We sell model-glider fittings by catalogue to builders, clubs and small kit makers.
Their thin wings need a strong, thin coreless servo for flaps and ailerons, and we have none to offer.

1. Volume is 4,000 a year. Works cost is to stay under 45 euros.
2. It must drop into the existing wing tray, whose opening is 24.0 x 8.2 mm. Nothing may be thicker than 8.2 mm. The tray's screw rows are 27.0 mm apart. Each row has a 2.0 mm hole on the centreline and a 1.5 mm hole 2.5 mm to either side.
3. Height is at most 29 mm overall, with the horn screw turned down and no horn fitted. Mass is at most 13 g with the plug, without the lead.
4. It takes the horns our customers own: 15-tooth spline, 3.9 mm across, M2 centre screw.
5. On 8.4 V it gives a peak torque of 0.294 N m, and 0.11 N m continuously. It must move 2.0 kg on a 10 mm horn for a few seconds at a time, and hold it.
6. Speed is 750 degrees a second without load on 8.4 V. Travel is 60 degrees each way for pulses of 1.0 to 2.0 ms.
7. Free play at the horn, with the motor held, is at most 1 degree. More invites flutter.
8. It runs on 3.5 to 8.4 V from the receiver and draws 6.7 W at stall. The lead ends in a three-way JR plug of 2.54 mm pitch.
9. It works in a closed, dry wing. A rough landing may force the surface past its travel, and that must not break the servo.
10. We are a small precision machine shop. Our finest gear hob is module 0.3, and we cannot grind or hone bores under 3 mm.

**Design reasoning**

**A motor as thick as the case**

The tray gives me 8.2 mm of thickness, so I make the body 8.0 mm thick and 23.5 mm long. The torque has to come from a motor that fits in that. A motor fully walled in by 0.4 mm of metal could be about 7.2 mm across. At equal length it has (7.2/8)² = 0.81 of the volume, and torque follows volume closely. I take a bought 8 x 12 mm coreless motor instead, and let it show through both broad faces. The wing is dry, so an open window costs nothing.

The winding has 10 ohms and gives 2.25 mN m per ampere. On 8.4 V, with bridge and shunt in series, it stalls near 0.8 A, which is 6.7 W and 1.8 mN m.

**Seven stages, because of the hob**

The gear room is 7.1 mm wide inside 0.45 mm walls. At module 0.3 the largest comfortable wheel has 21 teeth and is 6.7 mm across. With a 9-tooth pinion that gives 2.33 to 1 a stage. I allow 94 % efficiency per mesh.

- Six such stages give 161 to 1 and 1.8 x 161 x 0.69 = 200 mN m, which is too weak.
- Seven give 376 to 1. The free speed is then 8.4/0.00225/376 = 9.9 rad/s, or 570 degrees a second, which is too slow.
- Seven with an 8:15 first stage and a 10:21 last stage give 272 to 1. That yields 1.8 x 272 x 0.65 = 318 mN m and 785 degrees a second, both before the motor's own friction.

Finer teeth would do it in five stages, but they need a hob we don't own, and the cost aim argues against buying one. I keep seven.

A separate axis for every gear would put motor and output 3.45 + 5 x 4.5 + 4.65 = 30.6 mm apart, longer than the tray opening. So six compound gears are stacked in turn on two pins, and motor and output stand 12.6 mm apart. The wheels pass each other with 0.15 mm between them. The first two run sunk in the deck and the third dips into it, which saves height.

The pressure angle is 25 degrees and the pinions are shifted by +0.3. The 8-tooth pinion needs 0.29 to escape undercutting.

At peak the last mesh carries 0.294/0.00315 = 93 N. The faces therefore grow along the train: 0.3 mm for four stages, then 0.5, 1.1 and 2.05 mm. The last three meshes are case-hardened 16MnCr5. I estimate about 2,050 MPa on their flanks at a stall and 1,250 MPa at the continuous torque. The gears before them are 42CrMo4, apart from the fourth gear's pinion, which belongs to the fifth mesh. A 0.3 mm wheel with a hard case from both sides would have hardly any core left.

Each wheel of the compound gears is hobbed, broached to its pinion's turned-down teeth and pressed on, because a hob can't cut a pinion close against a larger wheel. One pinion and one wheel design each serve three places, which helps the cost.

**Shafts, bearings and play**

The output shaft is one piece: spline, wheel, journals and sensor tail. Its neck is 2.4 mm, which clears the wheels on the long pin by 0.1 mm. The upper bearing is a 4 x 7 x 2 mm ball bearing, and its ring leaves 0.5 mm of case on each side. A 2 x 6 x 2.5 mm bearing sits in the deck.

At peak the tooth force is 93/cos 25° = 103 N. It puts 103 x 6.1/8.25 = 76 N on the upper bearing. A 10 mm horn pulls with 29 N at mid-spline and can add 29 x 11.05/8.25 = 39 N. That makes 115 N against a static rating of 110 N. No larger ring fits, so this bearing is still an open point, taken up below.

The gear pins are bought needle rollers of 1.193 mm, which are cheaper than ground special pins. They are pressed 1.8 mm deep into the cover and slide into the deck. I estimate 700 MPa of bending in the long one at a stall, so it has no step or notch.

Left as reamed, the gear bores would cause most of the play. We can't finish so small a bore after hardening, and hardened sizes scatter by 0.02 mm either way. Reaming would have to be to 1.22 mm so that the tightest gear still turns. The resulting 0.027 mm of clearance at the last mesh alone is 0.027/3.15 rad, or 0.5 degrees at the horn. So I ream to 1.17 mm, and another shop laps the bores to 1.20 mm once the pinions are hardened and pressed into their wheels. That leaves 0.007 mm.

**Case, sensor and wiring**

Moulded plastic would be lighter. But the long pin pushes on its seat with nearly 100 N, an average of 100/(1.19 x 1.4) = 60 MPa behind the lead-in, with far more at the edge, and 4,000 servos a year would have to pay for three thin-walled tools. I mill cover, middle case and lower case from 7075-T6 and anodise them. The cover's bearing and pin seats are cut in one set-up, and so are the middle case's, so their centres agree. Four M1 x 10 screws clamp the stack, with 1.8 mm of thread in the lower case.

A sensor on the motor would need homing at every start and could not see the play. I put a potentiometer on the shaft's flatted tail, under the deck. It turns endlessly, so a surface forced past its travel doesn't break it. There is no hard stop either: it would throw the rotor's swing onto the teeth. The firmware ends the travel.

The board lies on ledges beside the motor, held by foam tape and the potentiometer's soldered legs. The motor's two wires climb a channel and make a service loop under it. A rubber grommet grips the flat lead at the floor.

**Building it hood down**

With the cover upside down in a nest, the upper bearing and pins go in first. The output shaft follows, then gears six to one, and the grease. The deck with its bearing drops over the pins. The motor enters with its pinion already bonded on, since 3.1 mm of pinion passes a 3.5 mm hole. Potentiometer, pad, lead and board follow, then lower case, screws, grommet and horn screw.

For service, the grommet is pulled out and the four screws are undone; the lower case then slides off and exposes board and lead. The same screws hold the gear cover, which must be kept on by hand or clamp. Motor and potentiometer are bonded in, so they are replaced together with the middle case.

**Against the brief**

- **Cost:** not costed, so the 45 euros are not shown to be kept. Machining times, bought parts and lapping have to be priced for 4,000 a year before release. The existing hob, the repeated gears and the bought rollers, bearings and motor serve it. Having six gear bores lapped by another shop adds to it.
- **Tray:** met, 23.5 x 8.0 mm in an opening of 24.0 x 8.2 mm, with the hole pattern as given.
- **Height:** met, 15.0 + 10.5 + 0.5 = 26.0 mm from boss to screw head, against 29 mm.
- **Mass:** met by estimate, about 11.4 g with the plug, which is also what I specify, against 13 g allowed. It needs weighing.
- **Horn:** met in size, 15 teeth, 3.9 mm, M2. The gaps between the teeth are round flutes, so the grip in the customers' horns is to be tested.
- **Peak torque:** missed after the first half second. I expect about 0.309 N m cold, falling by a tenth within a second as the copper warms, and the upper bearing is about 5 % over its rating in the worst pull direction. It must give way to one of the same size rated for the cold stall's 115 x 0.309/0.294 = 121 N, or to a bronze bush, whose clearance would then count in the play. Thousands of stalls would also pit the last teeth; how many they stand has to be worked out. More ratio would cost speed we can't spare: is half a second at full torque enough for you? Even that is to be measured: at 93 % per mesh instead of 94, the cold peak is 0.309 x (0.93/0.94)^7 = 0.287 N m. If you say no, or the measured peak is short, the motor must change.
- **Continuous torque:** 0.3 x 2.25 x 272 x 0.65 = 119 mN m before motor friction, so I rate it at 0.11 N m. To be tested for heat.
- **2.0 kg on the horn:** this is 0.196 N m. I expect lifts of about 3 s at a time, then holding with the help of the train's friction. To be tested. Continuous lifting stops at 1.1 kg.
- **Speed:** about 755 degrees a second expected, with almost no margin. To be tested.
- **Travel:** 60 degrees each way, held by firmware alone. To be tested on the board.
- **Play:** missed. Teeth give 0.56 degrees and journals 0.12. Bores left as reamed would add 1.09, so 1.77 degrees in all; lapped, they bring it to 0.56 + 1.09 x 7/27 + 0.12 = 0.96 degrees. The bearings' own clearance comes on top: up to about 0.01 mm, or 0.01/(3.15 x cos 25°) rad = 0.20 degrees, which makes 1.16. So the last mesh must be cut closer too. Its backlash of 0.015 mm would have to shrink to 0.005 mm, which saves 0.18 degrees and gives 0.98. Hardened teeth that aren't ground may bind in so close a mesh, so a trial has to show how close it can be cut. 
- **Supply:** plug met, three ways at 2.54 mm; 6.7 W at stall and running on 3.5 V to be measured.
- **Closed, dry wing:** being dry, it needs no seals. Being closed, it holds the heat: at the continuous torque the winding gives off 0.3² x 10 = 0.9 W. Its final temperature isn't shown; it has to be worked out, and the heat test run in a closed wing.
- **Forced past travel:** missed. The potentiometer survives; the teeth are to be tested. Against full current, forcing the shaft back takes 1.8 x 272 / 0.65 = 753 mN m, far too much for the upper bearing, and a sudden blow adds the rotor's swing. Firmware can't take away either in time, so the rod to the surface needs a sprung link that stays rigid up to 29 N, the peak pull on a 10 mm horn, and gives beyond it. Its spring, its stroke each way and its room in a thin wing have still to be worked out.

The closer last mesh, the stronger upper bearing and this sprung link are not yet in the model that follows. All three hold up release, and the play must first be measured at 1 degree or less.

design.py (build123d, millimetres) builds the pieces and their assembly, and ends with product, the parts list, where each made piece names the folder of its shop programs. Its other words: bodies: what moves as one, the first standing still; joins: how the copies of a body hold; joints: a tree, each at 0 in the pose drawn; couples: gears, screws, belts and cables; cables: drawn only; order: each copy with the way it comes from, and how far; show: about six seconds of the product at work; part_of: the larger machine; yearly: how many are made in a year; spec: the ratings, loads, sizes and flows of such a product; drives: what moves each axis; tools: tool points with their payload.

FILE: design.py
"""The case pieces and the output shaft count their heights from the gear deck: X runs along the body
Y across its thickness, Z along the shafts. The other pieces stand on their own axes."""
from collections import namedtuple
from itertools import accumulate
from math import acos, cos, pi, radians, sin, tan

from build123d import *


# Body
LENGTH, THICK, CORNER = 23.5, 8.0, 0.8
SEAM_Z, STEP_Z, BOTTOM_Z, BOSS_Z = -6.5, -8.4, -12.1, -15.0
BOSS_X, BOSS_LENGTH, BOSS_R = -5.9, 10.3, 4.3
WINDOW_W, WINDOW_TOP_Z, WINDOW_END_Z = 3.1, -1.1, -14.0  # the same window in the rear face
EDGE_BREAK = 0.1
LEAD_IN, LEAD_ANGLE, SEAT_FLARE = 0.3, 30, 0.05  # length and slope of the lead-ins; a bearing seat's is flatter
FLARE = LEAD_IN * tan(radians(LEAD_ANGLE))
SCREW_X, SCREW_Y, SCREW_CLEAR = 10.65, 2.95, 1.1
SCREWS = [(sx * SCREW_X, sy * SCREW_Y) for sx in (1, -1) for sy in (1, -1)]
Screw = namedtuple("Screw", "d pitch length head_d head_h")
CASE_SCREW = Screw(1.0, 0.25, 10.0, 1.5, 0.8)
TAP_DEPTH, TAP_DRILL_DEPTH = 2.5, 3.3

# Gear cover
COVER_H, HOOD_LENGTH, HOOD_R = 7.3, 20.6, 2.9
FLANGE_T, FLANGE_R, EAR_T, EAR_SPAN, EAR_R = 1.7, 1.1, 1.1, 30.0, 1.3
EAR_HOLE_X, EAR_HOLE_D, EAR_SIDE_HOLE_Y, EAR_SIDE_HOLE_D = 13.5, 2.0, 2.5, 1.5
HOOD_WALL = 0.45
ROOM_LENGTH, ROOM_W, ROOM_R = HOOD_LENGTH - 2 * HOOD_WALL, THICK - 2 * HOOD_WALL, HOOD_R - HOOD_WALL
LOW_ROOF_Z, HIGH_ROOF_Z, HIGH_ROOF_X = 2.75, 4.9, -0.6
HOLLOW_X, HOLLOW_Z = -4.6, 6.7
SHAFT_HOLE_D, RELIEF_D, RELIEF_DEPTH = 4.2, 6.0, 0.1

# Gear train, 272 : 1, hobbed from bar and hardened; each wheel is pressed onto the turned-down teeth of its pinion
# The finest hob is module 0.3, so there are seven spur stages where finer teeth would need five
# A stall on 8.4 V loads the last three meshes to about 2050 MPa on the flanks and 500 MPa at the roots, the rated torque to 1250 and 190
MODULE, PRESSURE_ANGLE, DEDENDUM, SHIFT = 0.3, 25, 1.25, 0.3
Gear = namedtuple("Gear", "teeth shift outside backlash")  # the quick stages get the most backlash, since little of it reaches the output
MOTOR_PINION, FIRST_WHEEL = Gear(8, SHIFT, 3.1, 0.02), Gear(15, -SHIFT, 4.9, 0.04)
PINION, FINE_WHEEL, WHEEL = Gear(9, SHIFT, 3.4, 0.01), Gear(21, -SHIFT, 6.7, 0.025), Gear(21, -SHIFT, 6.7, 0.005)
LAST_PINION, OUTPUT_WHEEL = Gear(10, SHIFT, 3.7, 0.01), WHEEL
FINE_FACE, FIFTH_FACE, SIXTH_FACE, OUTPUT_FACE, WHEEL_GAP = 0.3, 0.5, 1.1, 2.05, 0.15
GEAR_1_Z, MOTOR_PINION_Z, MOTOR_PINION_LENGTH = -1.0, -1.05, 0.8
END_FLOAT = 0.07  # of each axis; ground lengths and depths cut from the joint face keep it within 0.04, so no shims are chosen
NOSE_D, NOSE_H, GEAR_CHAMFER = 2.0, 0.05, 0.05  # a pinion runs on its nose against the next gear or the roof
HUB_PRESS, FLANK_PRESS = 0.01, 0.006  # on the diameter of a hub, and on the thickness of its teeth
PLAY, BOND_PLAY = 0.03, 0.02
# Two plain needle rollers, pressed into the cover and sliding in the deck's sockets
# A gear's bore is too small for us to grind or hone, so it is reamed to 1.17 and, once hardened and pressed into its wheel, lapped to size by another shop
GEAR_BORE, SOCKET_D, PIN_PLAY, PIN_PRESS, PIN_CHAMFER = 1.2, 1.2, 0.007, 0.003, 0.1
SHORT_PIN_LENGTH, LONG_PIN_LENGTH, PIN_GRIP, SOCKET_Z = 6.0, 10.0, 1.8, -3.5
PIN_D = SOCKET_D - PIN_PLAY
PIN_SEAT_D = PIN_D - PIN_PRESS
RECESS_Z, RECESS_D, FIRST_RECESS_D, SHALLOW_Z, THRUST_D = -1.1, 7.0, 5.6, -0.3, 2.2  # the first three wheels run sunk in the deck


def pitch_d(gear):
    return MODULE * gear.teeth


def centres(pinion, wheel):
    return (pitch_d(pinion) + pitch_d(wheel)) / 2


OUTPUT_X = 6.3
LONG_PIN_X = OUTPUT_X - centres(LAST_PINION, OUTPUT_WHEEL)
SHORT_PIN_X = LONG_PIN_X - centres(PINION, WHEEL)
MOTOR_X = SHORT_PIN_X - centres(MOTOR_PINION, FIRST_WHEEL)
GEAR_2_Z, GEAR_3_Z, GEAR_4_Z, GEAR_5_Z, GEAR_6_Z, OUTPUT_WHEEL_Z = (
    GEAR_1_Z + rise for rise in accumulate(face + WHEEL_GAP for face in [FINE_FACE] * 4 + [FIFTH_FACE, SIXTH_FACE]))
LOW_STACK_Z, HIGH_STACK_Z = LOW_ROOF_Z - END_FLOAT, HIGH_ROOF_Z - END_FLOAT
Cluster = namedtuple("Cluster", "wheel face pinion length")
FIRST_GEAR = Cluster(FIRST_WHEEL, FINE_FACE, PINION, GEAR_3_Z - GEAR_1_Z)
FINE_GEAR = Cluster(FINE_WHEEL, FINE_FACE, PINION, GEAR_4_Z - GEAR_2_Z)  # gears 2 and 3; gear 1 has its pinion, gear 4 its wheel
FOURTH_GEAR = Cluster(FINE_WHEEL, FINE_FACE, PINION, GEAR_6_Z - GEAR_4_Z)
FIFTH_GEAR = Cluster(WHEEL, FIFTH_FACE, PINION, LOW_STACK_Z - GEAR_5_Z)
SIXTH_GEAR = Cluster(WHEEL, SIXTH_FACE, LAST_PINION, HIGH_STACK_Z - GEAR_6_Z)

# Output shaft, with the 15-tooth, 3.9 mm spline of micro servo horns
SPLINE_TEETH, SPLINE_D, SPLINE_ROOT_D, SPLINE_CHAMFER, SPLINE_TOP_Z = 15, 3.9, 3.55, 0.15, 10.5
FLUTE_D = 1.0  # the spline's flanks stand at 45 degrees, and are joined by the end mill's round
HORN_SCREW = Screw(2.0, 0.4, 3.0, 3.5, 0.5)
HORN_TAP_DEPTH, HORN_DRILL_DEPTH = 3.6, 4.3
Bearing = namedtuple("Bearing", "bore outside width")
UPPER_BEARING, LOWER_BEARING = Bearing(4.0, 7.0, 2.0), Bearing(2.0, 6.0, 2.5)  # MR74 and MR62, static ratings 110 and 100 N
BEARING_PRESS, JOURNAL_PLAY, MOUTH_D = 0.004, 0.006, 6.4  # the outer rings are tight; the journals slide, and their shoulders trap the bearings
UPPER_SEAT_D, LOWER_SEAT_D = UPPER_BEARING.outside - BEARING_PRESS, LOWER_BEARING.outside - BEARING_PRESS
UPPER_JOURNAL_D, LOWER_JOURNAL_D = UPPER_BEARING.bore - JOURNAL_PLAY, LOWER_BEARING.bore - JOURNAL_PLAY
RING_T, RING_EDGE, RACE_GAP = 0.45, 0.1, 0.05
COLLAR_D, NECK_D, TAIL_D, TAIL_FLAT, TAIL_PRESS, TAIL_TOP_Z, TAIL_Z = 4.7, 2.4, 1.5, 0.45, 0.01, -4.4, -5.9
SPLINE_Z, OUTPUT_TOP_Z = HIGH_ROOF_Z + UPPER_BEARING.width, OUTPUT_WHEEL_Z + OUTPUT_FACE
# The controller ends the travel and the potentiometer turns all round, so no hard stop throws the rotor's swing onto teeth and bearings
TRAVEL, LIMIT = 60, 70  # each way: for pulses of 1.0 to 2.0 ms, and at the most

# Coreless motor with flying leads
MOTOR_D, MOTOR_BORE_D, MOTOR_SHAFT_D, MOTOR_FLAT, MOTOR_OHMS = 7.95, 8.0, 1.0, 0.4, 10
DECK_T, CAN_LENGTH, CAN_WALL, CAN_EDGE, CAP_H, CAP_EDGE = 1.5, 11.6, 0.4, 0.3, 0.6, 0.2
BUSH_D, BUSH_H = 3.5, 0.35
MAGNET_D, MAGNET_LENGTH = 5.6, 9.3
CUP_D, CUP_WALL, CUP_TOP_Z, CUP_END_Z, HUB_T = 6.8, 0.45, -1.0, -10.5, 0.5
TERMINAL_X, TERMINAL_Y, TERMINAL = 1.0, 0.45, (0.8, 0.6, 0.5)
WELL_D, WELL_Z, WIRE_WAY_X, NOTCH_Y = 6.0, -14.6, -1.3, 2.5
FLARED_W = 6.0  # the lead-ins of the motor bores stop short of the thin edges of the windows

# Inside of the case halves
BAY_X0, BAY_X1, BAY_W, BAY_R, BAY_ROOF_Z, FLOOR_Z = -1.8, 9.9, 7.0, 1.6, -4.8, -11.6
NICHE_X, NICHE_W, SMALL_R, TONGUE_X, TONGUE_H = 11.2, 3.8, 1.1, 10.4, 0.6
SPIGOT_X, SPIGOT_H, DECK_HOLE_D = 7.4, 1.0, 5.0
POT_D, POT_Z, POT_H, POT_TAB_W, POT_TAB_REACH, POT_PLAY = 6.4, -4.1, 2.2, 3.2, 4.4, 0.2
POT_ROTOR_D, POT_ROTOR_H, POT_EYE_D, POT_FLOAT = 3.2, 1.6, 2.3, 0.1
LEG_D, LEG_PITCH, LEG_Z, LEG_BEND, LEG_END_Z, LEG_HOLE_D = 0.3, 1.0, -5.9, 0.5, -9.6, 0.45
BOARD_Z, BOARD_T, BOARD_PLAY, LEDGE = -9.1, 0.8, 0.15, 0.45
FILM_X0, FILM_X1, FILM_W, FILM_R, FILM_T, DISC_D = -1.1, 7.4, 5.8, 1.0, 0.1, 5.6
PAD_X, PAD_LENGTH, PAD_W, PAD_R, PAD_T = 7.5, 1.6, 3.6, 0.5, 2.0
WIRE_D, MOTOR_PAD_X, MOTOR_PAD_Y, POT_PAD_X = 0.4, -0.9, 0.55, 0.3
WIRE_FROM_WALL, WIRE_FROM_FLOOR, LOOP_X, LOOP_Z = 0.45, 0.55, 3.5, -10.9

# Lead
LEAD_X, CORE_D, CORE_PITCH = 8.8, 0.9, 1.0
GROMMET_W, GROMMET_LENGTH, GROMMET_H, GROMMET_R = 2.5, 5.2, 0.6, 0.6
LEAD_HOLE_W, LEAD_HOLE_LENGTH, BEAD, BEAD_H, GRIP_W = 1.6, 4.2, 0.25, 0.4, 0.75
PLUG_LENGTH, PLUG_W, PLUG_T, PLUG_PITCH, PLUG_KEY = 14.0, 7.8, 2.6, 2.54, 0.6  # JR servo plug
PLUG_SOCKET, PLUG_SOCKET_DEPTH, PLUG_ENTRY, PLUG_WINDOW = 1.0, 6.0, 1.6, (2.5, 1.4, 0.6)
PLUG_X, PLUG_Y = 48.0, -12.0

ON_BASE = (Align.CENTER, Align.CENTER, Align.MIN)
HANGING = (Align.CENTER, Align.CENTER, Align.MAX)


def level(z):
    return Plane.XY.offset(z)


def polar(radius, angle):
    return radius * cos(angle), radius * sin(angle)


def span(x0, x1, width, radius):
    """A rounded rectangle on the centre line, from x0 to x1."""
    with BuildSketch() as outline:
        with Locations(((x0 + x1) / 2, 0)):
            RectangleRounded(x1 - x0, width, radius)
    return outline.sketch


def flatted(d, flat):
    """A circle with a flat on +X, at this distance from its centre."""
    with BuildSketch() as outline:
        Circle(d / 2)
        with Locations((flat, 0)):
            Rectangle(d, d, align=(Align.MIN, Align.CENTER), mode=Mode.SUBTRACT)
    return outline.sketch


def toothed(gear, driven=False):
    """Involute outline with rounded roots. A pinion has a tooth on +X, a driven wheel a gap on -X."""
    alpha, pitch = radians(PRESSURE_ANGLE), 2 * pi / gear.teeth
    base, tip = pitch_d(gear) / 2 * cos(alpha), gear.outside / 2
    root = MODULE * (gear.teeth / 2 - DEDENDUM + gear.shift)
    half = (pi / 2 + 2 * gear.shift * tan(alpha) - gear.backlash / MODULE) / gear.teeth + tan(alpha) - alpha
    radii = [base + (tip - base) * (k / 4) ** 2 for k in range(5)]
    flank = [(r, half - tan(acos(base / r)) + acos(base / r)) for r in radii]
    foot, land = flank[0][1], flank[-1][1]
    first = pi + pitch / 2 if driven else 0
    with BuildSketch() as outline:
        with BuildLine():
            for a in (first + k * pitch for k in range(gear.teeth)):
                for side in (-1, 1):
                    Spline(*[polar(r, a + side * t) for r, t in flank])
                ThreePointArc(polar(tip, a - land), polar(tip, a), polar(tip, a + land))
                ThreePointArc(polar(base, a + foot), polar(root, a + pitch / 2), polar(base, a + pitch - foot))
        make_face()
    return outline.sketch


def hub_hole(pinion):
    """The outline of a pinion's teeth, cut down to their pitch circle; it is tight on their flanks too, so that the wheel cannot rock."""
    with BuildSketch() as outline:
        add(toothed(pinion._replace(backlash=pinion.backlash + FLANK_PRESS)))
        Circle(pitch_d(pinion) / 2, mode=Mode.INTERSECT)
    return outline.sketch


def mouth(outline, z, way, flare=FLARE):
    """The lead-in of a hole with this outline, which opens at height z and runs up (1) or down (-1) from there."""
    with BuildPart() as funnel:
        with BuildSketch(level(z)):
            add(outline)
            offset(amount=flare)
        with BuildSketch(level(z + way * LEAD_IN)):
            add(outline)
        loft()
    return funnel.part


def disc(x, d):
    with BuildSketch() as outline:
        with Locations((x, 0)):
            Circle(d / 2)
    return outline.sketch


def motor_mouth(way):
    with BuildPart() as funnel:
        add(mouth(disc(MOTOR_X, MOTOR_BORE_D), SEAM_Z, way))
        with Locations((0, 0, SEAM_Z)):
            Box(LENGTH, FLARED_W, THICK, mode=Mode.INTERSECT)
    return funnel.part


def spigot(outline, z, height):
    """An upstand on the face at height z, with its lead-in."""
    with BuildPart() as upstand:
        with BuildSketch(level(z)):
            add(outline)
        extrude(amount=height - LEAD_IN)
        extrude(upstand.faces().sort_by(Axis.Z)[-1], amount=LEAD_IN, taper=LEAD_ANGLE)
    return upstand.part


def make_gear_cover():
    with BuildPart() as cover:
        with BuildSketch():
            RectangleRounded(EAR_SPAN, THICK, EAR_R)
        extrude(amount=EAR_T)
        with BuildSketch():
            RectangleRounded(LENGTH, THICK, FLANGE_R)
        extrude(amount=FLANGE_T)
        with BuildSketch():
            RectangleRounded(HOOD_LENGTH, THICK, HOOD_R)
        extrude(amount=COVER_H)
        chamfer(cover.faces().sort_by(Axis.Z)[-1].edges(), EDGE_BREAK)
        # Gear room, higher over the last stage and hollowed over the motor
        room = span(-ROOM_LENGTH / 2, ROOM_LENGTH / 2, ROOM_W, ROOM_R)
        extrude(room, amount=LOW_ROOF_Z, mode=Mode.SUBTRACT)
        add(mouth(room, 0, 1), mode=Mode.SUBTRACT)
        extrude(span(HIGH_ROOF_X, ROOM_LENGTH / 2, ROOM_W, ROOM_R), amount=HIGH_ROOF_Z, mode=Mode.SUBTRACT)
        extrude(span(-ROOM_LENGTH / 2, HOLLOW_X, ROOM_W, ROOM_R), amount=HOLLOW_Z, mode=Mode.SUBTRACT)
        # Bearing seat, relieved over the inner ring, and the seats of the pins
        with Locations((OUTPUT_X, 0, HIGH_ROOF_Z)):
            Cylinder(UPPER_SEAT_D / 2, UPPER_BEARING.width, align=ON_BASE, mode=Mode.SUBTRACT)
            Cylinder(RELIEF_D / 2, UPPER_BEARING.width + RELIEF_DEPTH, align=ON_BASE, mode=Mode.SUBTRACT)
            Hole(SHAFT_HOLE_D / 2)
        add(mouth(disc(OUTPUT_X, UPPER_SEAT_D), HIGH_ROOF_Z, 1, SEAT_FLARE), mode=Mode.SUBTRACT)
        with Locations((SHORT_PIN_X, 0, LOW_ROOF_Z), (LONG_PIN_X, 0, HIGH_ROOF_Z)):
            Cylinder(PIN_SEAT_D / 2, PIN_GRIP, align=ON_BASE, mode=Mode.SUBTRACT)
            Cone(PIN_SEAT_D / 2 + FLARE, PIN_SEAT_D / 2 - FLARE, 2 * LEAD_IN, align=ON_BASE, mode=Mode.SUBTRACT)
        with Locations(*SCREWS):
            Hole(SCREW_CLEAR / 2)
        with GridLocations(2 * EAR_HOLE_X, 0, 2, 1):
            Hole(EAR_HOLE_D / 2)
        with GridLocations(2 * EAR_HOLE_X, 2 * EAR_SIDE_HOLE_Y, 2, 2):
            Hole(EAR_SIDE_HOLE_D / 2)
    return cover.part


def make_middle_case():
    with BuildPart() as case:
        with BuildSketch():
            RectangleRounded(LENGTH, THICK, CORNER)
        extrude(amount=SEAM_Z)
        chamfer(case.faces().sort_by(Axis.Z)[0].edges(), EDGE_BREAK)
        # Two spigots locate the cover
        add(spigot(span(PLAY - ROOM_LENGTH / 2, ROOM_LENGTH / 2 - PLAY, ROOM_W - 2 * PLAY, ROOM_R - PLAY), 0, SPIGOT_H))
        with BuildSketch():
            Rectangle(2 * SPIGOT_X, THICK)
            add(disc(OUTPUT_X, MOUTH_D))
        extrude(amount=SPIGOT_H, mode=Mode.SUBTRACT)
        # Motor bore; its windows run on a little into the deck
        with BuildSketch(level(SEAM_Z)):
            with Locations((MOTOR_X, 0)):
                Circle(MOTOR_BORE_D / 2)
        extrude(amount=-DECK_T - SEAM_Z, mode=Mode.SUBTRACT)
        add(motor_mouth(1), mode=Mode.SUBTRACT)
        with BuildSketch(level(SEAM_Z)):
            with Locations((MOTOR_X, NOTCH_Y + THICK / 2), (MOTOR_X, -NOTCH_Y - THICK / 2)):
                RectangleRounded(WINDOW_W, THICK, SMALL_R)
        extrude(amount=WINDOW_TOP_Z - SEAM_Z, mode=Mode.SUBTRACT)
        # Bay for the electrics, niche for the tongue, and the keyed pocket of the potentiometer
        niche = span(OUTPUT_X, NICHE_X, NICHE_W, SMALL_R)
        with BuildSketch(level(SEAM_Z)):
            add(span(BAY_X0, BAY_X1, BAY_W, BAY_R))
            add(niche)
        extrude(amount=BAY_ROOF_Z - SEAM_Z, mode=Mode.SUBTRACT)
        add(mouth(niche, SEAM_Z, 1), mode=Mode.SUBTRACT)
        with BuildSketch(level(BAY_ROOF_Z)):
            add(disc(OUTPUT_X, POT_D + POT_PLAY))
            add(span(OUTPUT_X - POT_TAB_REACH - POT_PLAY / 2, OUTPUT_X, POT_TAB_W + POT_PLAY, SMALL_R))
        extrude(amount=POT_Z - BAY_ROOF_Z, mode=Mode.SUBTRACT)
        add(mouth(disc(OUTPUT_X, POT_D + POT_PLAY), BAY_ROOF_Z, 1), mode=Mode.SUBTRACT)
        # Recess in the gear deck, with a thrust boss and a socket for each pin; the short pin's lies over the motor
        extrude(disc(SHORT_PIN_X, RECESS_D), amount=SHALLOW_Z, mode=Mode.SUBTRACT)
        with BuildSketch():
            for x, d in ((SHORT_PIN_X, FIRST_RECESS_D), (LONG_PIN_X, RECESS_D), (OUTPUT_X, MOUTH_D)):
                add(disc(x, d))
        extrude(amount=RECESS_Z, mode=Mode.SUBTRACT)
        for x, z, end, lead_in in ((SHORT_PIN_X, GEAR_1_Z, -DECK_T, EDGE_BREAK), (LONG_PIN_X, GEAR_2_Z, SOCKET_Z, LEAD_IN)):
            with Locations((x, 0, z)):
                Cylinder(THRUST_D / 2, z - RECESS_Z, align=HANGING)
                Cylinder(SOCKET_D / 2, z - end, align=HANGING, mode=Mode.SUBTRACT)
                flare = FLARE * lead_in / LEAD_IN
                Cone(SOCKET_D / 2 - flare, SOCKET_D / 2 + flare, 2 * lead_in, align=HANGING, mode=Mode.SUBTRACT)
        # Seats of the motor's bush and the lower bearing
        with Locations((MOTOR_X, 0, -DECK_T)):
            Hole(BUSH_D / 2)
            Cone(BUSH_D / 2 + EDGE_BREAK, BUSH_D / 2 - EDGE_BREAK, 2 * EDGE_BREAK, align=ON_BASE, mode=Mode.SUBTRACT)
        with Locations((OUTPUT_X, 0, RECESS_Z)):
            Cylinder(LOWER_SEAT_D / 2, LOWER_BEARING.width, align=HANGING, mode=Mode.SUBTRACT)
            Hole(DECK_HOLE_D / 2)
        add(mouth(disc(OUTPUT_X, LOWER_SEAT_D), RECESS_Z, -1, SEAT_FLARE), mode=Mode.SUBTRACT)
        with Locations(*SCREWS):
            Hole(SCREW_CLEAR / 2)
    return case.part


def make_lower_case():
    with BuildPart() as case:
        with BuildSketch(level(SEAM_Z)):
            RectangleRounded(LENGTH, THICK, CORNER)
        extrude(amount=BOTTOM_Z - SEAM_Z)
        chamfer(case.edges().filter_by(Plane.XY), EDGE_BREAK)
        with Locations((BOSS_X, 0, STEP_Z)):
            Box(LENGTH, THICK, -BOSS_Z, align=(Align.MAX, Align.CENTER, Align.MAX), mode=Mode.SUBTRACT)
        with BuildSketch(level(STEP_Z)):
            with Locations((BOSS_X, 0)):
                SlotOverall(BOSS_LENGTH, 2 * BOSS_R)
            Rectangle(LENGTH, THICK, mode=Mode.INTERSECT)
        extrude(amount=BOSS_Z - STEP_Z)
        chamfer(case.faces().sort_by(Axis.Z)[0].edges(), EDGE_BREAK)
        # The tongue enters the middle case's niche
        add(spigot(span(OUTPUT_X, NICHE_X - PLAY, NICHE_W - 2 * PLAY, SMALL_R - PLAY), SEAM_Z, TONGUE_H))
        with Locations((TONGUE_X, 0, SEAM_Z)):
            Box(LENGTH, THICK, TONGUE_H, align=(Align.MAX, Align.CENTER, Align.MIN), mode=Mode.SUBTRACT)
        # Motor bore and its windows
        with BuildSketch(level(SEAM_Z)):
            with Locations((MOTOR_X, 0)):
                Circle(MOTOR_BORE_D / 2)
                Rectangle(WINDOW_W, 2 * THICK)
        extrude(amount=WINDOW_END_Z - SEAM_Z, mode=Mode.SUBTRACT)
        add(motor_mouth(-1), mode=Mode.SUBTRACT)
        # Well under the motor's lead outlets, and the way for its leads
        with BuildSketch(level(SEAM_Z)):
            with Locations((MOTOR_X, 0)):
                Circle(WELL_D / 2)
            with Locations(((MOTOR_X + WIRE_WAY_X) / 2, 0)):
                SlotOverall(WIRE_WAY_X - MOTOR_X, WINDOW_W)
        extrude(amount=WELL_Z - SEAM_Z, mode=Mode.SUBTRACT)
        # Bay for the board, with a ledge along each side
        with BuildSketch(level(SEAM_Z)):
            add(span(BAY_X0, BAY_X1, BAY_W, BAY_R))
        extrude(amount=BOARD_Z - SEAM_Z, mode=Mode.SUBTRACT)
        add(mouth(span(BAY_X0, BAY_X1, BAY_W, BAY_R), SEAM_Z, -1), mode=Mode.SUBTRACT)
        with BuildSketch(level(SEAM_Z)):
            add(span(BAY_X0, BAY_X1, BAY_W - 2 * LEDGE, BAY_R))
            add(span(MOTOR_X, OUTPUT_X, WINDOW_W, SMALL_R))
        extrude(amount=FLOOR_Z - SEAM_Z, mode=Mode.SUBTRACT)
        with BuildSketch(level(FLOOR_Z)):
            with Locations((LEAD_X, 0)):
                SlotOverall(LEAD_HOLE_LENGTH, LEAD_HOLE_W, rotation=90)
        extrude(amount=BOTTOM_Z - FLOOR_Z, mode=Mode.SUBTRACT)
        # Threads of the case screws; the two beside the motor run out through the step
        with Locations(*[(x, y, SEAM_Z) for x, y in SCREWS]):
            Cylinder(CASE_SCREW.d / 2, TAP_DEPTH, align=HANGING, mode=Mode.SUBTRACT)
    return case.part


def build_wheel(cluster):
    with BuildPart() as wheel:
        extrude(toothed(cluster.wheel, driven=True), amount=cluster.face)
        extrude(hub_hole(cluster.pinion), amount=cluster.face, mode=Mode.SUBTRACT)
    return wheel.part


def build_pinion(cluster):
    """Its teeth run through the hub, where they key the wheel; the wheel stops on their step."""
    bore, hub, tip = GEAR_BORE / 2, (pitch_d(cluster.pinion) + HUB_PRESS) / 2, cluster.pinion.outside / 2
    top, edge = cluster.length, GEAR_CHAMFER
    with BuildPart() as pinion:
        with BuildSketch(Plane.XZ):
            Polygon((bore, 0), (hub - edge, 0), (hub, edge), (hub, cluster.face), (tip, cluster.face), (tip, top - NOSE_H),
                    (NOSE_D / 2, top - NOSE_H), (NOSE_D / 2, top), (bore + edge, top), (bore, top - edge), align=None)
        revolve(axis=Axis.Z)
        extrude(toothed(cluster.pinion._replace(outside=cluster.pinion.outside + PLAY)), amount=top, mode=Mode.INTERSECT)
    return pinion.part


def make_first_wheel():
    return build_wheel(FIRST_GEAR)


def make_fine_wheel():
    return build_wheel(FINE_GEAR)


def make_fifth_wheel():
    return build_wheel(FIFTH_GEAR)


def make_sixth_wheel():
    return build_wheel(SIXTH_GEAR)


def make_fine_pinion():
    return build_pinion(FINE_GEAR)


def make_fourth_pinion():
    return build_pinion(FOURTH_GEAR)


def make_fifth_pinion():
    return build_pinion(FIFTH_GEAR)


def make_sixth_pinion():
    return build_pinion(SIXTH_GEAR)


def make_motor_pinion():
    """Keyed by the shaft's flat and bonded: a press fit would split its thin hardened rim and overload the motor's bearings."""
    with BuildPart() as pinion:
        extrude(toothed(MOTOR_PINION), amount=MOTOR_PINION_LENGTH)
        extrude(flatted(MOTOR_SHAFT_D + BOND_PLAY, MOTOR_FLAT + BOND_PLAY / 2), amount=MOTOR_PINION_LENGTH, mode=Mode.SUBTRACT)
    return pinion.part


def build_pin(length):
    with BuildPart() as pin:
        Cylinder(PIN_D / 2, length, align=HANGING)
        chamfer(pin.edges().filter_by(GeomType.CIRCLE), PIN_CHAMFER)
    return pin.part


def make_short_pin():
    return build_pin(SHORT_PIN_LENGTH)


def make_long_pin():
    return build_pin(LONG_PIN_LENGTH)


def make_output_shaft():
    """Spline, last wheel, journals and the potentiometer's tail in one piece."""
    with BuildPart() as shaft:
        with BuildSketch(level(SPLINE_Z)):
            Circle(SPLINE_D / 2)
            with PolarLocations((SPLINE_ROOT_D + FLUTE_D) / 2, SPLINE_TEETH):
                Circle(FLUTE_D / 2, mode=Mode.SUBTRACT)
        extrude(amount=SPLINE_TOP_Z - SPLINE_Z)
        with Locations((0, 0, SPLINE_TOP_Z)):
            Cone(SPLINE_D / 2 - SPLINE_CHAMFER + SPLINE_D, SPLINE_D / 2 - SPLINE_CHAMFER, SPLINE_D, align=HANGING, mode=Mode.INTERSECT)
        with BuildSketch(level(OUTPUT_WHEEL_Z)):
            add(toothed(OUTPUT_WHEEL, driven=True))
        extrude(amount=OUTPUT_FACE)
        # Upper journal, its collar, neck and lower journal
        for d, z0, z1 in ((UPPER_JOURNAL_D, HIGH_STACK_Z, SPLINE_Z), (COLLAR_D, OUTPUT_TOP_Z, HIGH_STACK_Z),
                          (NECK_D, RECESS_Z, OUTPUT_WHEEL_Z), (LOWER_JOURNAL_D, TAIL_TOP_Z, RECESS_Z)):
            with Locations((0, 0, z0)):
                Cylinder(d / 2, z1 - z0, align=ON_BASE)
        chamfer(shaft.edges().group_by(Axis.Z)[0], EDGE_BREAK)
        # The flatted tail is just tight in the potentiometer's rotor, so that it turns it without play
        with Locations((0, 0, TAIL_TOP_Z)):
            Cylinder((TAIL_D + TAIL_PRESS) / 2, TAIL_TOP_Z - TAIL_Z, align=HANGING)
        chamfer(shaft.edges().group_by(Axis.Z)[0], SPLINE_CHAMFER)
        with Locations((TAIL_FLAT + TAIL_PRESS / 2, 0, TAIL_TOP_Z)):
            Box(TAIL_D, 2 * TAIL_D, TAIL_TOP_Z - TAIL_Z, align=(Align.MIN, Align.CENTER, Align.MAX), mode=Mode.SUBTRACT)
        with Locations((0, 0, SPLINE_TOP_Z)):
            Cylinder(HORN_SCREW.d / 2, HORN_TAP_DEPTH, align=HANGING, mode=Mode.SUBTRACT)
            Cylinder((HORN_SCREW.d - HORN_SCREW.pitch) / 2, HORN_DRILL_DEPTH, align=HANGING, mode=Mode.SUBTRACT)
    return shaft.part


def make_control_board():
    with BuildPart() as board:
        extrude(span(BAY_X0 + BOARD_PLAY, BAY_X1 - BOARD_PLAY, BAY_W - 2 * BOARD_PLAY, BAY_R - BOARD_PLAY), amount=BOARD_T)
        with Locations((POT_PAD_X, 0)), GridLocations(0, LEG_PITCH, 1, 3):
            Hole(LEG_HOLE_D / 2)
    return board.part


def make_insulating_film():
    with BuildPart() as film:
        extrude(span(FILM_X0, FILM_X1, FILM_W, FILM_R), amount=FILM_T)
    return film.part


def make_insulating_disc():
    """Lies under the motor's lead outlets."""
    with BuildPart() as film:
        Cylinder(DISC_D / 2, FILM_T, align=ON_BASE)
    return film.part


def make_board_pad():
    """Foam tape, adhesive on both faces; it sticks the board to the back of the potentiometer, whose legs carry the other end."""
    with BuildPart() as pad:
        with BuildSketch():
            RectangleRounded(PAD_LENGTH, PAD_W, PAD_R)
        extrude(amount=PAD_T)
    return pad.part


def make_motor_can():
    """Steel can with its front bush and the magnet that stands inside the winding."""
    with BuildPart() as can:
        Cylinder(MOTOR_D / 2, CAN_LENGTH, align=HANGING)
        fillet(can.edges().filter_by(GeomType.CIRCLE).sort_by(Axis.Z)[-1], CAN_EDGE)
        with Locations((0, 0, -CAN_WALL)):
            Cylinder(MOTOR_D / 2 - CAN_WALL, CAN_LENGTH, align=HANGING, mode=Mode.SUBTRACT)
            Cylinder(MAGNET_D / 2, MAGNET_LENGTH, align=HANGING)
        Cylinder((BUSH_D - PLAY) / 2, BUSH_H, align=ON_BASE)
        chamfer(can.edges().filter_by(GeomType.CIRCLE).sort_by(Axis.Z)[-1], GEAR_CHAMFER)
        Hole(MOTOR_SHAFT_D / 2 + PLAY)
    return can.part


def make_motor_cap():
    with BuildPart() as cap:
        Cylinder(MOTOR_D / 2, CAP_H, align=HANGING)
        chamfer(cap.edges().filter_by(GeomType.CIRCLE).sort_by(Axis.Z)[0], CAP_EDGE)
        Cylinder(MOTOR_D / 2 - CAN_WALL, CAP_H, align=ON_BASE)
        Cylinder(MAGNET_D / 2, CAP_H, align=ON_BASE, mode=Mode.SUBTRACT)
        with Locations((TERMINAL_X, TERMINAL_Y, -CAP_H), (TERMINAL_X, -TERMINAL_Y, -CAP_H)):
            Box(*TERMINAL, align=HANGING)
    return cap.part


def make_motor_rotor():
    """Shaft, hub and the self-supporting copper cup."""
    shaft_top = DECK_T + MOTOR_PINION_Z + MOTOR_PINION_LENGTH
    with BuildPart() as rotor:
        with Locations((0, 0, CUP_END_Z)):
            Cylinder(CUP_D / 2, CUP_TOP_Z - CUP_END_Z, align=ON_BASE)
        with Locations((0, 0, CUP_END_Z + HUB_T)):
            Cylinder(CUP_D / 2 - CUP_WALL, CUP_TOP_Z - CUP_END_Z, align=ON_BASE, mode=Mode.SUBTRACT)
        with Locations((0, 0, shaft_top)):
            Cylinder(MOTOR_SHAFT_D / 2, shaft_top + CAN_LENGTH - END_FLOAT, align=HANGING)
        chamfer(rotor.edges().filter_by(GeomType.CIRCLE).sort_by(Axis.Z)[-1], GEAR_CHAMFER)
        with Locations((MOTOR_FLAT, 0, shaft_top)):
            Box(MOTOR_SHAFT_D, MOTOR_SHAFT_D, MOTOR_PINION_LENGTH, align=(Align.MIN, Align.CENTER, Align.MAX), mode=Mode.SUBTRACT)
    return rotor.part


def make_potentiometer_body():
    """Open at both faces, so that a pilot can set the rotor to the shaft's flat and back it up. Its three legs stand in the board."""
    leg_x, leg_z = POT_PAD_X - OUTPUT_X, LEG_Z - POT_Z
    with BuildPart() as pot:
        with BuildSketch():
            Circle(POT_D / 2)
            add(span(-POT_TAB_REACH, 0, POT_TAB_W, SMALL_R))
        extrude(amount=-POT_H)
        with Locations((0, 0, -POT_H / 2)):
            Cylinder(POT_ROTOR_D / 2 + PLAY, POT_ROTOR_H + 2 * POT_FLOAT, mode=Mode.SUBTRACT)
        Hole(POT_EYE_D / 2)
        for y in (-LEG_PITCH, 0, LEG_PITCH):
            with BuildLine() as leg:
                FilletPolyline((-POT_D / 2, y, leg_z), (leg_x, y, leg_z), (leg_x, y, LEG_END_Z - POT_Z), radius=LEG_BEND)
            with BuildSketch(Plane(origin=(-POT_D / 2, y, leg_z), z_dir=(-1, 0, 0))):
                Circle(LEG_D / 2)
            sweep(path=leg.line)
    return pot.part


def make_potentiometer_rotor():
    """It stops on the shaft's shoulder, and floats in its body by more than the shaft does, so a push on the horn does not reach it."""
    with BuildPart() as rotor:
        Cylinder(POT_ROTOR_D / 2, POT_ROTOR_H, align=HANGING)
        extrude(flatted(TAIL_D, TAIL_FLAT), amount=-POT_ROTOR_H, mode=Mode.SUBTRACT)
        add(mouth(flatted(TAIL_D, TAIL_FLAT), 0, -1), mode=Mode.SUBTRACT)
    return rotor.part


def make_inner_ring(bearing):
    with BuildPart() as ring:
        Cylinder(bearing.bore / 2 + RING_T, bearing.width, align=ON_BASE)
        Hole(bearing.bore / 2)
        chamfer(ring.edges().filter_by(GeomType.CIRCLE).group_by(SortBy.RADIUS)[0], RING_EDGE)
    return ring.part


def make_outer_ring(bearing):
    with BuildPart() as ring:
        Cylinder(bearing.outside / 2, bearing.width, align=ON_BASE)
        chamfer(ring.edges().filter_by(GeomType.CIRCLE), RING_EDGE)
        Hole(bearing.bore / 2 + RING_T + RACE_GAP)
        with Locations((0, 0, 0), (0, 0, bearing.width)):
            Cylinder(bearing.outside / 2 - RING_T, 2 * RING_EDGE, mode=Mode.SUBTRACT)
    return ring.part


def build_screw(screw):
    """Precision pan-head screw with a cross recess; the shank points to -Z."""
    with BuildPart() as body:
        Cylinder(screw.head_d / 2, screw.head_h, align=ON_BASE)
        fillet(body.edges().filter_by(GeomType.CIRCLE).sort_by(Axis.Z)[-1], screw.head_h / 2)
        Cylinder(screw.d / 2, screw.length, align=HANGING)
        chamfer(body.edges().filter_by(GeomType.CIRCLE).sort_by(Axis.Z)[0], screw.pitch / 2)
        for plane in (Plane.XZ, Plane.YZ):
            with BuildSketch(plane):
                with Locations((0, screw.head_h)):
                    Trapezoid(screw.d, screw.d / 2, 55, rotation=180, align=(Align.CENTER, Align.MIN))
            extrude(amount=screw.d / 10, both=True, mode=Mode.SUBTRACT)
    return body.part


def make_case_screw():
    return build_screw(CASE_SCREW)


def make_horn_screw():
    return build_screw(HORN_SCREW)


def make_grommet():
    """Buttons into the floor; its slot is narrower than the lead, and grips it."""
    neck = FLOOR_Z - BOTTOM_Z
    with BuildPart() as grommet:
        with BuildSketch():
            RectangleRounded(GROMMET_W, GROMMET_LENGTH, GROMMET_R)
        extrude(amount=-GROMMET_H)
        fillet(grommet.faces().sort_by(Axis.Z)[0].edges(), GROMMET_H / 3)
        with BuildSketch():
            SlotOverall(LEAD_HOLE_LENGTH, LEAD_HOLE_W, rotation=90)
        extrude(amount=neck)
        with BuildSketch(level(neck)):
            SlotOverall(LEAD_HOLE_LENGTH + 2 * BEAD, LEAD_HOLE_W + 2 * BEAD, rotation=90)
        extrude(amount=BEAD_H)
        chamfer(grommet.faces().sort_by(Axis.Z)[-1].edges(), BEAD)
        with BuildSketch():
            SlotOverall(2 * CORE_PITCH + GRIP_W, GRIP_W, rotation=90)
        extrude(amount=THICK, both=True, mode=Mode.SUBTRACT)
    return grommet.part


def make_plug():
    """Three sockets at 2.54; two bevelled edges key it. The lead enters at X = 0."""
    with BuildPart() as plug:
        Box(PLUG_LENGTH, PLUG_W, PLUG_T, align=(Align.MIN, Align.CENTER, Align.MIN))
        chamfer(plug.edges().filter_by(Axis.X).group_by(Axis.Z)[-1], PLUG_KEY)
        for y in (-PLUG_PITCH, 0, PLUG_PITCH):
            with Locations((PLUG_LENGTH, y, PLUG_T / 2)):
                Box(2 * PLUG_SOCKET_DEPTH, PLUG_SOCKET, PLUG_SOCKET, mode=Mode.SUBTRACT)
            with Locations((0, y, PLUG_T / 2)):
                Box(2 * PLUG_ENTRY, PLUG_ENTRY, PLUG_ENTRY, mode=Mode.SUBTRACT)
            with Locations((PLUG_LENGTH - PLUG_SOCKET_DEPTH, y, PLUG_T)):
                Box(*PLUG_WINDOW, align=HANGING, mode=Mode.SUBTRACT)
    return plug.part


def at(x, y, z):
    return [x, z, THICK / 2 - y]


def on(x, z, y=0.0):
    return Location(at(x, y, z), (-90, 0, 0))

if __name__ == "__main__":
    fine_wheel, fine_pinion, case_screw = make_fine_wheel(), make_fine_pinion(), make_case_screw()
    assembly = Compound(children=[
        on(0, 0) * make_middle_case(),  # Middle case-1
        on(0, 0) * make_gear_cover(),  # Gear cover-1
        on(0, 0) * make_lower_case(),  # Lower case-1
        *[on(x, FLANGE_T, y) * case_screw for x, y in SCREWS],  # Case screw
        on(MOTOR_X, -DECK_T) * make_motor_can(),  # Motor can-1
        on(MOTOR_X, -DECK_T - CAN_LENGTH) * make_motor_cap(),  # Motor cap-1
        on(MOTOR_X, -DECK_T) * make_motor_rotor(),  # Motor rotor-1
        on(MOTOR_X, MOTOR_PINION_Z) * make_motor_pinion(),  # Motor pinion-1
        on(SHORT_PIN_X, LOW_ROOF_Z + PIN_GRIP) * make_short_pin(),  # Short pin-1
        on(LONG_PIN_X, HIGH_ROOF_Z + PIN_GRIP) * make_long_pin(),  # Long pin-1
        on(SHORT_PIN_X, GEAR_1_Z) * make_first_wheel(),  # First wheel-1
        on(SHORT_PIN_X, GEAR_1_Z) * fine_pinion,  # Fine pinion-1
        on(LONG_PIN_X, GEAR_2_Z) * fine_wheel,  # Fine wheel-1
        on(LONG_PIN_X, GEAR_2_Z) * fine_pinion,  # Fine pinion-2
        on(SHORT_PIN_X, GEAR_3_Z) * fine_wheel,  # Fine wheel-2
        on(SHORT_PIN_X, GEAR_3_Z) * fine_pinion,  # Fine pinion-3
        on(LONG_PIN_X, GEAR_4_Z) * fine_wheel,  # Fine wheel-3
        on(LONG_PIN_X, GEAR_4_Z) * make_fourth_pinion(),  # Fourth pinion-1
        on(SHORT_PIN_X, GEAR_5_Z) * make_fifth_wheel(),  # Fifth wheel-1
        on(SHORT_PIN_X, GEAR_5_Z) * make_fifth_pinion(),  # Fifth pinion-1
        on(LONG_PIN_X, GEAR_6_Z) * make_sixth_wheel(),  # Sixth wheel-1
        on(LONG_PIN_X, GEAR_6_Z) * make_sixth_pinion(),  # Sixth pinion-1
        on(OUTPUT_X, 0) * make_output_shaft(),  # Output shaft-1
        on(OUTPUT_X, SPLINE_TOP_Z) * make_horn_screw(),  # Horn screw-1
        on(OUTPUT_X, HIGH_ROOF_Z) * make_outer_ring(UPPER_BEARING),  # Upper bearing outer ring-1
        on(OUTPUT_X, HIGH_ROOF_Z) * make_inner_ring(UPPER_BEARING),  # Upper bearing inner ring-1
        on(OUTPUT_X, RECESS_Z - LOWER_BEARING.width) * make_outer_ring(LOWER_BEARING),  # Lower bearing outer ring-1
        on(OUTPUT_X, RECESS_Z - LOWER_BEARING.width) * make_inner_ring(LOWER_BEARING),  # Lower bearing inner ring-1
        on(OUTPUT_X, POT_Z) * make_potentiometer_body(),  # Potentiometer body-1
        on(OUTPUT_X, TAIL_TOP_Z) * make_potentiometer_rotor(),  # Potentiometer rotor-1
        on(PAD_X, POT_Z - POT_H - PAD_T) * make_board_pad(),  # Board pad-1
        on(0, BOARD_Z) * make_control_board(),  # Control board-1
        on(0, FLOOR_Z) * make_insulating_film(),  # Insulating film-1
        on(MOTOR_X, WELL_Z) * make_insulating_disc(),  # Insulating disc-1
        on(LEAD_X, BOTTOM_Z) * make_grommet(),  # Grommet-1
        Pos(PLUG_X, PLUG_Y, 0) * make_plug(),  # Plug-1
    ])

UP, DOWN, ALONG, BACK = [0, 1, 0], [0, -1, 0], [1, 0, 0], [-1, 0, 0]  # toward the spline, the boss, the output end, the motor end
# The case is 7075 for its pin seats, whose edges a stall on 8.4 V presses with about 450 MPa, the fit with 110
ALUMINIUM, PIN_STEEL = "aluminium 7075-T6", "bearing steel 100Cr6"
GEAR_STEEL, FINE_STEEL = "case-hardening steel 16MnCr5", "alloy steel 42CrMo4"  # for the last three meshes, and for the first four
MOTOR = f"coreless DC motor 8 x 12 mm, flatted shaft, flying leads, 8.4 V 1.7 W, {MOTOR_OHMS} ohm, 2.25 mN m/A"
POT = "potentiometer 5k, 220 degrees, endless, 6.4 mm, hollow rotor, bent legs"
MR74, MR62 = "ball bearing MR74 4 x 7 x 2", "ball bearing MR62 2 x 6 x 2.5"
STEADY_AMPS, STEADY_TORQUE, STALL_8V4, TOP_SPEED, HORN_RADIUS = 0.3, 0.11, 0.294, 750, 10  # A, N m, N m, degrees a second at 8.4 V, mm
GEARS = {"gear 1": ["Fine pinion-1", "First wheel-1"], "gear 2": ["Fine pinion-2", "Fine wheel-1"], "gear 3": ["Fine pinion-3", "Fine wheel-2"],
         "gear 4": ["Fourth pinion-1", "Fine wheel-3"], "gear 5": ["Fifth pinion-1", "Fifth wheel-1"], "gear 6": ["Sixth pinion-1", "Sixth wheel-1"]}
CASE_SCREWS = [f"Case screw-{k + 1}" for k in range(len(SCREWS))]

LEAD_WAY = [(10.5, -14.3, 4.0, 5), (14.0, -13.5, 3.9, 12), (18.0, -13.2, 3.6, 0), (28.2, -14.2, 2.6, -7), (35.0, -14.2, 2.0, 12)]


def thread(screw):
    return [{"male": True, "d": screw.d, "pitch": screw.pitch, "from": [0, 0, 0], "to": [0, 0, -screw.length]}]


def hinge(name, x, **more):
    return {"name": name, "type": "hinge", "on": "case", "moves": name, "at": at(x, 0, 0), "axis": UP, **more}


def stage(fast, slow, pinion, wheel, between):
    return {"follows": fast, "drive": slow, "ratio": -wheel.teeth / pinion.teeth, "between": between}


def lead_core(k, colour):
    """One core from its hole in the board, through the grommet, to the plug; k counts from the middle core upward."""
    way = [[at(LEAD_X, -k * CORE_PITCH, z), DOWN] for z in (BOARD_Z, BOTTOM_Z - GROMMET_H)]
    way += [[[x, y, z + k * CORE_PITCH], [*polar(1, radians(heading)), 0]] for x, y, z, heading in LEAD_WAY]
    way += [[[x, PLUG_Y + k * PLUG_PITCH, PLUG_T / 2], ALONG] for x in (PLUG_X, PLUG_X + PLUG_ENTRY)]
    return {"d": CORE_D, "finish": colour + " plastic", "through": [["case", *point] for point in way]}


def motor_wire(side, colour):
    """From its outlet in the brush cap, along the well, up the wire way, and through a service loop under the board to its hole."""
    x, y, z, bend = WIRE_WAY_X - WIRE_FROM_WALL, side * TERMINAL_Y, WELL_Z + WIRE_FROM_FLOOR, 3 * WIRE_D
    turn, back = y + side * bend, y + 2 * side * bend
    way = [[at(MOTOR_X + TERMINAL_X + TERMINAL[0] / 2, y, z), ALONG], [at(x - bend, y, z), ALONG], [at(x, y, z + bend), UP],
           [at(x, y, LOOP_Z - bend), UP], [at(x + bend, y, LOOP_Z), ALONG], [at(LOOP_X, y, LOOP_Z), ALONG],
           [at(LOOP_X + bend, turn, LOOP_Z), [0, 0, -side]], [at(LOOP_X, back, LOOP_Z), BACK], [at(MOTOR_PAD_X + bend, back, LOOP_Z), BACK],
           [at(MOTOR_PAD_X, turn, LOOP_Z), [0, 0, side]], [at(MOTOR_PAD_X, side * MOTOR_PAD_Y, BOARD_Z), UP]]
    return {"d": WIRE_D, "finish": colour + " plastic", "through": [["case", *point] for point in way]}


product = {
    "name": "Thin coreless wing servo",
    "yearly": 4000,
    "pieces": {
        "Gear cover": {"folder": "gear_cover", "material": ALUMINIUM, "finish": "#e6d9a8 anodised aluminium"},
        "Middle case": {"folder": "middle_case", "material": ALUMINIUM, "finish": "#2e3037 anodised aluminium"},
        "Lower case": {"folder": "lower_case", "material": ALUMINIUM, "finish": "#2e3037 anodised aluminium",
                       "threads": [{"male": False, "d": CASE_SCREW.d, "pitch": CASE_SCREW.pitch, "from": [x, y, SEAM_Z],
                                    "to": [x, y, SEAM_Z - TAP_DEPTH if x > 0 else STEP_Z]} for x, y in SCREWS]},
        "Output shaft": {"folder": "output_shaft", "material": GEAR_STEEL, "finish": "steel"},
        "Motor pinion": {"folder": "motor_pinion", "material": FINE_STEEL, "finish": "steel"},
        "First wheel": {"folder": "first_wheel", "material": FINE_STEEL, "finish": "steel"},
        "Fine wheel": {"folder": "fine_wheel", "material": FINE_STEEL, "finish": "steel"},
        "Fifth wheel": {"folder": "fifth_wheel", "material": GEAR_STEEL, "finish": "steel"},
        "Sixth wheel": {"folder": "sixth_wheel", "material": GEAR_STEEL, "finish": "steel"},
        "Fine pinion": {"folder": "fine_pinion", "material": FINE_STEEL, "finish": "steel"},
        "Fourth pinion": {"folder": "fourth_pinion", "material": GEAR_STEEL, "finish": "steel"},
        "Fifth pinion": {"folder": "fifth_pinion", "material": GEAR_STEEL, "finish": "steel"},
        "Sixth pinion": {"folder": "sixth_pinion", "material": GEAR_STEEL, "finish": "steel"},
        "Control board": {"folder": "control_board", "material": "FR4", "finish": "green plastic"},
        "Insulating film": {"folder": "insulating_film", "material": "PET", "finish": "#d08a1e plastic"},
        "Insulating disc": {"folder": "insulating_disc", "material": "PET", "finish": "#d08a1e plastic"},
        "Board pad": {"folder": "board_pad", "material": "foam", "finish": "black foam"},
        "Motor can": {"bought": MOTOR, "material": "steel", "finish": "nickel", "grams": 2.6},
        "Motor cap": {"bought": MOTOR, "material": "PA6", "finish": "#dddad0 plastic", "grams": 0.1},
        "Motor rotor": {"bought": MOTOR, "material": "copper", "finish": "copper", "grams": 0.6},
        "Potentiometer body": {"bought": POT, "material": "PBT-GF30", "finish": "black plastic", "grams": 0.15},
        "Potentiometer rotor": {"bought": POT, "material": "acetal (POM)", "finish": "white plastic", "grams": 0.03},
        "Upper bearing outer ring": {"bought": MR74, "material": PIN_STEEL, "finish": "steel", "grams": 0.15},
        "Upper bearing inner ring": {"bought": MR74, "material": PIN_STEEL, "finish": "steel", "grams": 0.08},
        "Lower bearing outer ring": {"bought": MR62, "material": PIN_STEEL, "finish": "steel", "grams": 0.23},
        "Lower bearing inner ring": {"bought": MR62, "material": PIN_STEEL, "finish": "steel", "grams": 0.06},
        "Short pin": {"bought": "hardened and ground needle roller 1.2 x 6, group -0.006/-0.008", "material": PIN_STEEL, "finish": "steel", "grams": 0.053},
        "Long pin": {"bought": "hardened and ground needle roller 1.2 x 10, group -0.006/-0.008", "material": PIN_STEEL, "finish": "steel", "grams": 0.089},
        "Case screw": {"bought": "precision pan head screw M1x10 with locking patch", "material": "steel", "finish": "nickel", "grams": 0.06,
                       "threads": thread(CASE_SCREW)},
        "Horn screw": {"bought": "precision low head screw M2x3 with locking patch", "material": "steel", "finish": "blackened steel", "grams": 0.1,
                       "threads": thread(HORN_SCREW)},
        "Grommet": {"bought": "grommet for a flat three-core lead", "material": "rubber", "finish": "black rubber", "grams": 0.02},
        # The lead comes with its plug, but is listed under cables; the grams are the plug's alone
        "Plug": {"bought": "servo lead with JR plug, 3 way, 2.54 mm, 8.4 V DC 2 A", "material": "PA6", "finish": "black plastic", "grams": 0.4},
    },
    "bodies": {
        "case": ["Middle case-1"],
        "output": ["Output shaft-1", "Horn screw-1", "Upper bearing inner ring-1", "Lower bearing inner ring-1", "Potentiometer rotor-1"],
        **GEARS,
        "rotor": ["Motor rotor-1", "Motor pinion-1"],
    },
    "joins": [
        ["Short pin-1", "Gear cover-1", "press"],
        ["Long pin-1", "Gear cover-1", "press"],
        *[[pinion, wheel, "press"] for pinion, wheel in GEARS.values()],
        ["Motor pinion-1", "Motor rotor-1", "glue"],
        ["Potentiometer rotor-1", "Output shaft-1", "press"],
        ["Upper bearing outer ring-1", "Gear cover-1", "press"],
        ["Lower bearing outer ring-1", "Middle case-1", "press"],
        ["Motor can-1", "Middle case-1", "glue"],
        ["Potentiometer body-1", "Middle case-1", "glue"],
        ["Potentiometer body-1", "Control board-1", "solder"],
        # Pad, film and disc are self-adhesive
        ["Board pad-1", "Control board-1", "glue"],
        ["Board pad-1", "Potentiometer body-1", "glue"],
        ["Insulating film-1", "Lower case-1", "glue"],
        ["Insulating disc-1", "Lower case-1", "glue"],
    ],
    "joints": [
        hinge("output", OUTPUT_X, range=[-LIMIT, LIMIT]),
        hinge("gear 6", LONG_PIN_X),
        hinge("gear 5", SHORT_PIN_X),
        hinge("gear 4", LONG_PIN_X),
        hinge("gear 3", SHORT_PIN_X),
        hinge("gear 2", LONG_PIN_X),
        hinge("gear 1", SHORT_PIN_X),
        hinge("rotor", MOTOR_X),
    ],
    "couples": [
        stage("gear 6", "output", LAST_PINION, OUTPUT_WHEEL, ["Sixth pinion-1", "Output shaft-1"]),
        stage("gear 5", "gear 6", PINION, WHEEL, ["Fifth pinion-1", "Sixth wheel-1"]),
        stage("gear 4", "gear 5", PINION, WHEEL, ["Fourth pinion-1", "Fifth wheel-1"]),
        stage("gear 3", "gear 4", PINION, FINE_WHEEL, ["Fine pinion-3", "Fine wheel-3"]),
        stage("gear 2", "gear 3", PINION, FINE_WHEEL, ["Fine pinion-2", "Fine wheel-2"]),
        stage("gear 1", "gear 2", PINION, FINE_WHEEL, ["Fine pinion-1", "Fine wheel-1"]),
        stage("rotor", "gear 1", MOTOR_PINION, FIRST_WHEEL, ["Motor pinion-1", "First wheel-1"]),
    ],
    # At 272 : 1 and 65 %, the cold motor gives 0.218 N m and 89 rpm on 6 V, and 0.309 N m and 126 rpm on 8.4 V
    "drives": [{"joint": "output", "by": ["Motor can-1", "Motor rotor-1"], "rated": STEADY_TORQUE, "peak": STALL_8V4, "speed": TOP_SPEED, "brake": False}],
    # The payload acts on the model's servo horn, which is no piece of this product
    "tools": [{"on": "Output shaft-1", "at": at(OUTPUT_X + HORN_RADIUS, 0, SPLINE_TOP_Z), "payload_kg": 2.0}],
    # VIN, 3.5 to 8.4 V, 0.8 A at stall: from the receiver by the red and brown cores to J1; feeds bridge U2 and regulator U3
    # +3V3, 10 mA: from U3; feeds controller U1, the logic of U2 and the potentiometer
    # Command pulse, 1.0 to 2.0 ms: yellow core to J1, through R1 to U1
    # Motor, 0.8 A at stall: bridge U2 (1.8 A, with its own short-circuit and heat cut-out), J2, red lead on OUT1 and blue on OUT2
    # With red on plus the motor turns clockwise, seen from the spline's side; the output turns the other way, and its wiper toward +3V3
    # Motor current: shunt R3 under the bridge, through R4 to the converter of U1
    # Potentiometer, 0.7 mA: its legs stand in J3; its wiper through R2 and C5 to the converter of U1
    # U1's firmware closes the loop, holds the current to 0.3 A once the winding is warm, and rests without pulses; a watchdog guards it
    "cables": [
        lead_core(1, "#d9b530"), lead_core(0, "#a8322c"), lead_core(-1, "#3d2a28"),
        motor_wire(-1, "red"), motor_wire(1, "blue"),
    ],
    # The servo is built hood down, in a nest, so that the gears drop onto pins that stand fast in the cover
    "order": [
        {"put": ["Gear cover-1"]},
        {"put": ["Upper bearing outer ring-1", "Upper bearing inner ring-1"], "from": DOWN, "travel": 9},
        {"put": ["Short pin-1", "Long pin-1"], "from": DOWN, "travel": 9},
        {"put": ["Output shaft-1"], "from": DOWN, "travel": 16},
        *[step for name, (pinion, wheel) in reversed(GEARS.items()) for step in (
            {"group": name, "steps": [{"put": [pinion]}, {"put": [wheel], "from": DOWN, "travel": 3}]},
            {"put": ["@" + name], "from": DOWN, "travel": 13})],
        # Teeth and pins are greased before the deck goes on; grease and adhesives are not drawn
        {"group": "deck", "steps": [{"put": ["Middle case-1"]},
                                    {"put": ["Lower bearing outer ring-1", "Lower bearing inner ring-1"], "from": UP, "travel": 8}]},
        {"put": ["@deck"], "from": DOWN, "travel": 10},
        {"group": "motor", "steps": [{"put": ["Motor can-1", "Motor cap-1", "Motor rotor-1"]},
                                     {"put": ["Motor pinion-1"], "from": UP, "travel": 4}]},
        {"put": ["@motor"], "from": DOWN, "travel": 10},
        {"put": ["Potentiometer body-1", "Potentiometer rotor-1"], "from": DOWN, "travel": 14},
        {"put": ["Board pad-1"], "from": DOWN, "travel": 14},
        {"put": ["Plug-1"], "from": ALONG, "travel": 10},
        # Lead and motor leads are soldered to the programmed board beside the case; it then goes onto legs and pad, and the legs are soldered
        {"put": ["Control board-1"], "from": DOWN, "travel": 10},
        {"group": "lower half", "steps": [{"put": ["Lower case-1"]},
                                          {"put": ["Insulating film-1", "Insulating disc-1"], "from": UP, "travel": 10}]},
        {"put": ["@lower half"], "from": DOWN, "travel": 12},
        {"put": CASE_SCREWS, "from": UP, "travel": 20},
        # The lead runs free through the floor until the grommet is slid up it; neutral is then taught through the lead, with the shaft in a gauge
        {"put": ["Grommet-1"], "from": DOWN, "travel": 6},
        {"put": ["Horn screw-1"], "from": UP, "travel": 5},
    ],
    "show": [
        {"move": {"output": TRAVEL}, "seconds": 1.2},
        {"move": {"output": -TRAVEL}, "seconds": 2.0},
        {"move": {"output": TRAVEL / 3}, "seconds": 1.2},
        {"move": {"output": -TRAVEL / 3}, "seconds": 0.8},
        {"move": {"output": 0}, "seconds": 0.8},
    ],
    "part_of": "radio-controlled model glider",
    "spec": {"size": [None, None, THICK], "grams": 11.4, "volts": 8.4, "watts": 6.7, "loads": [{"joint": "output", "newton_metres": STALL_8V4}]},
}
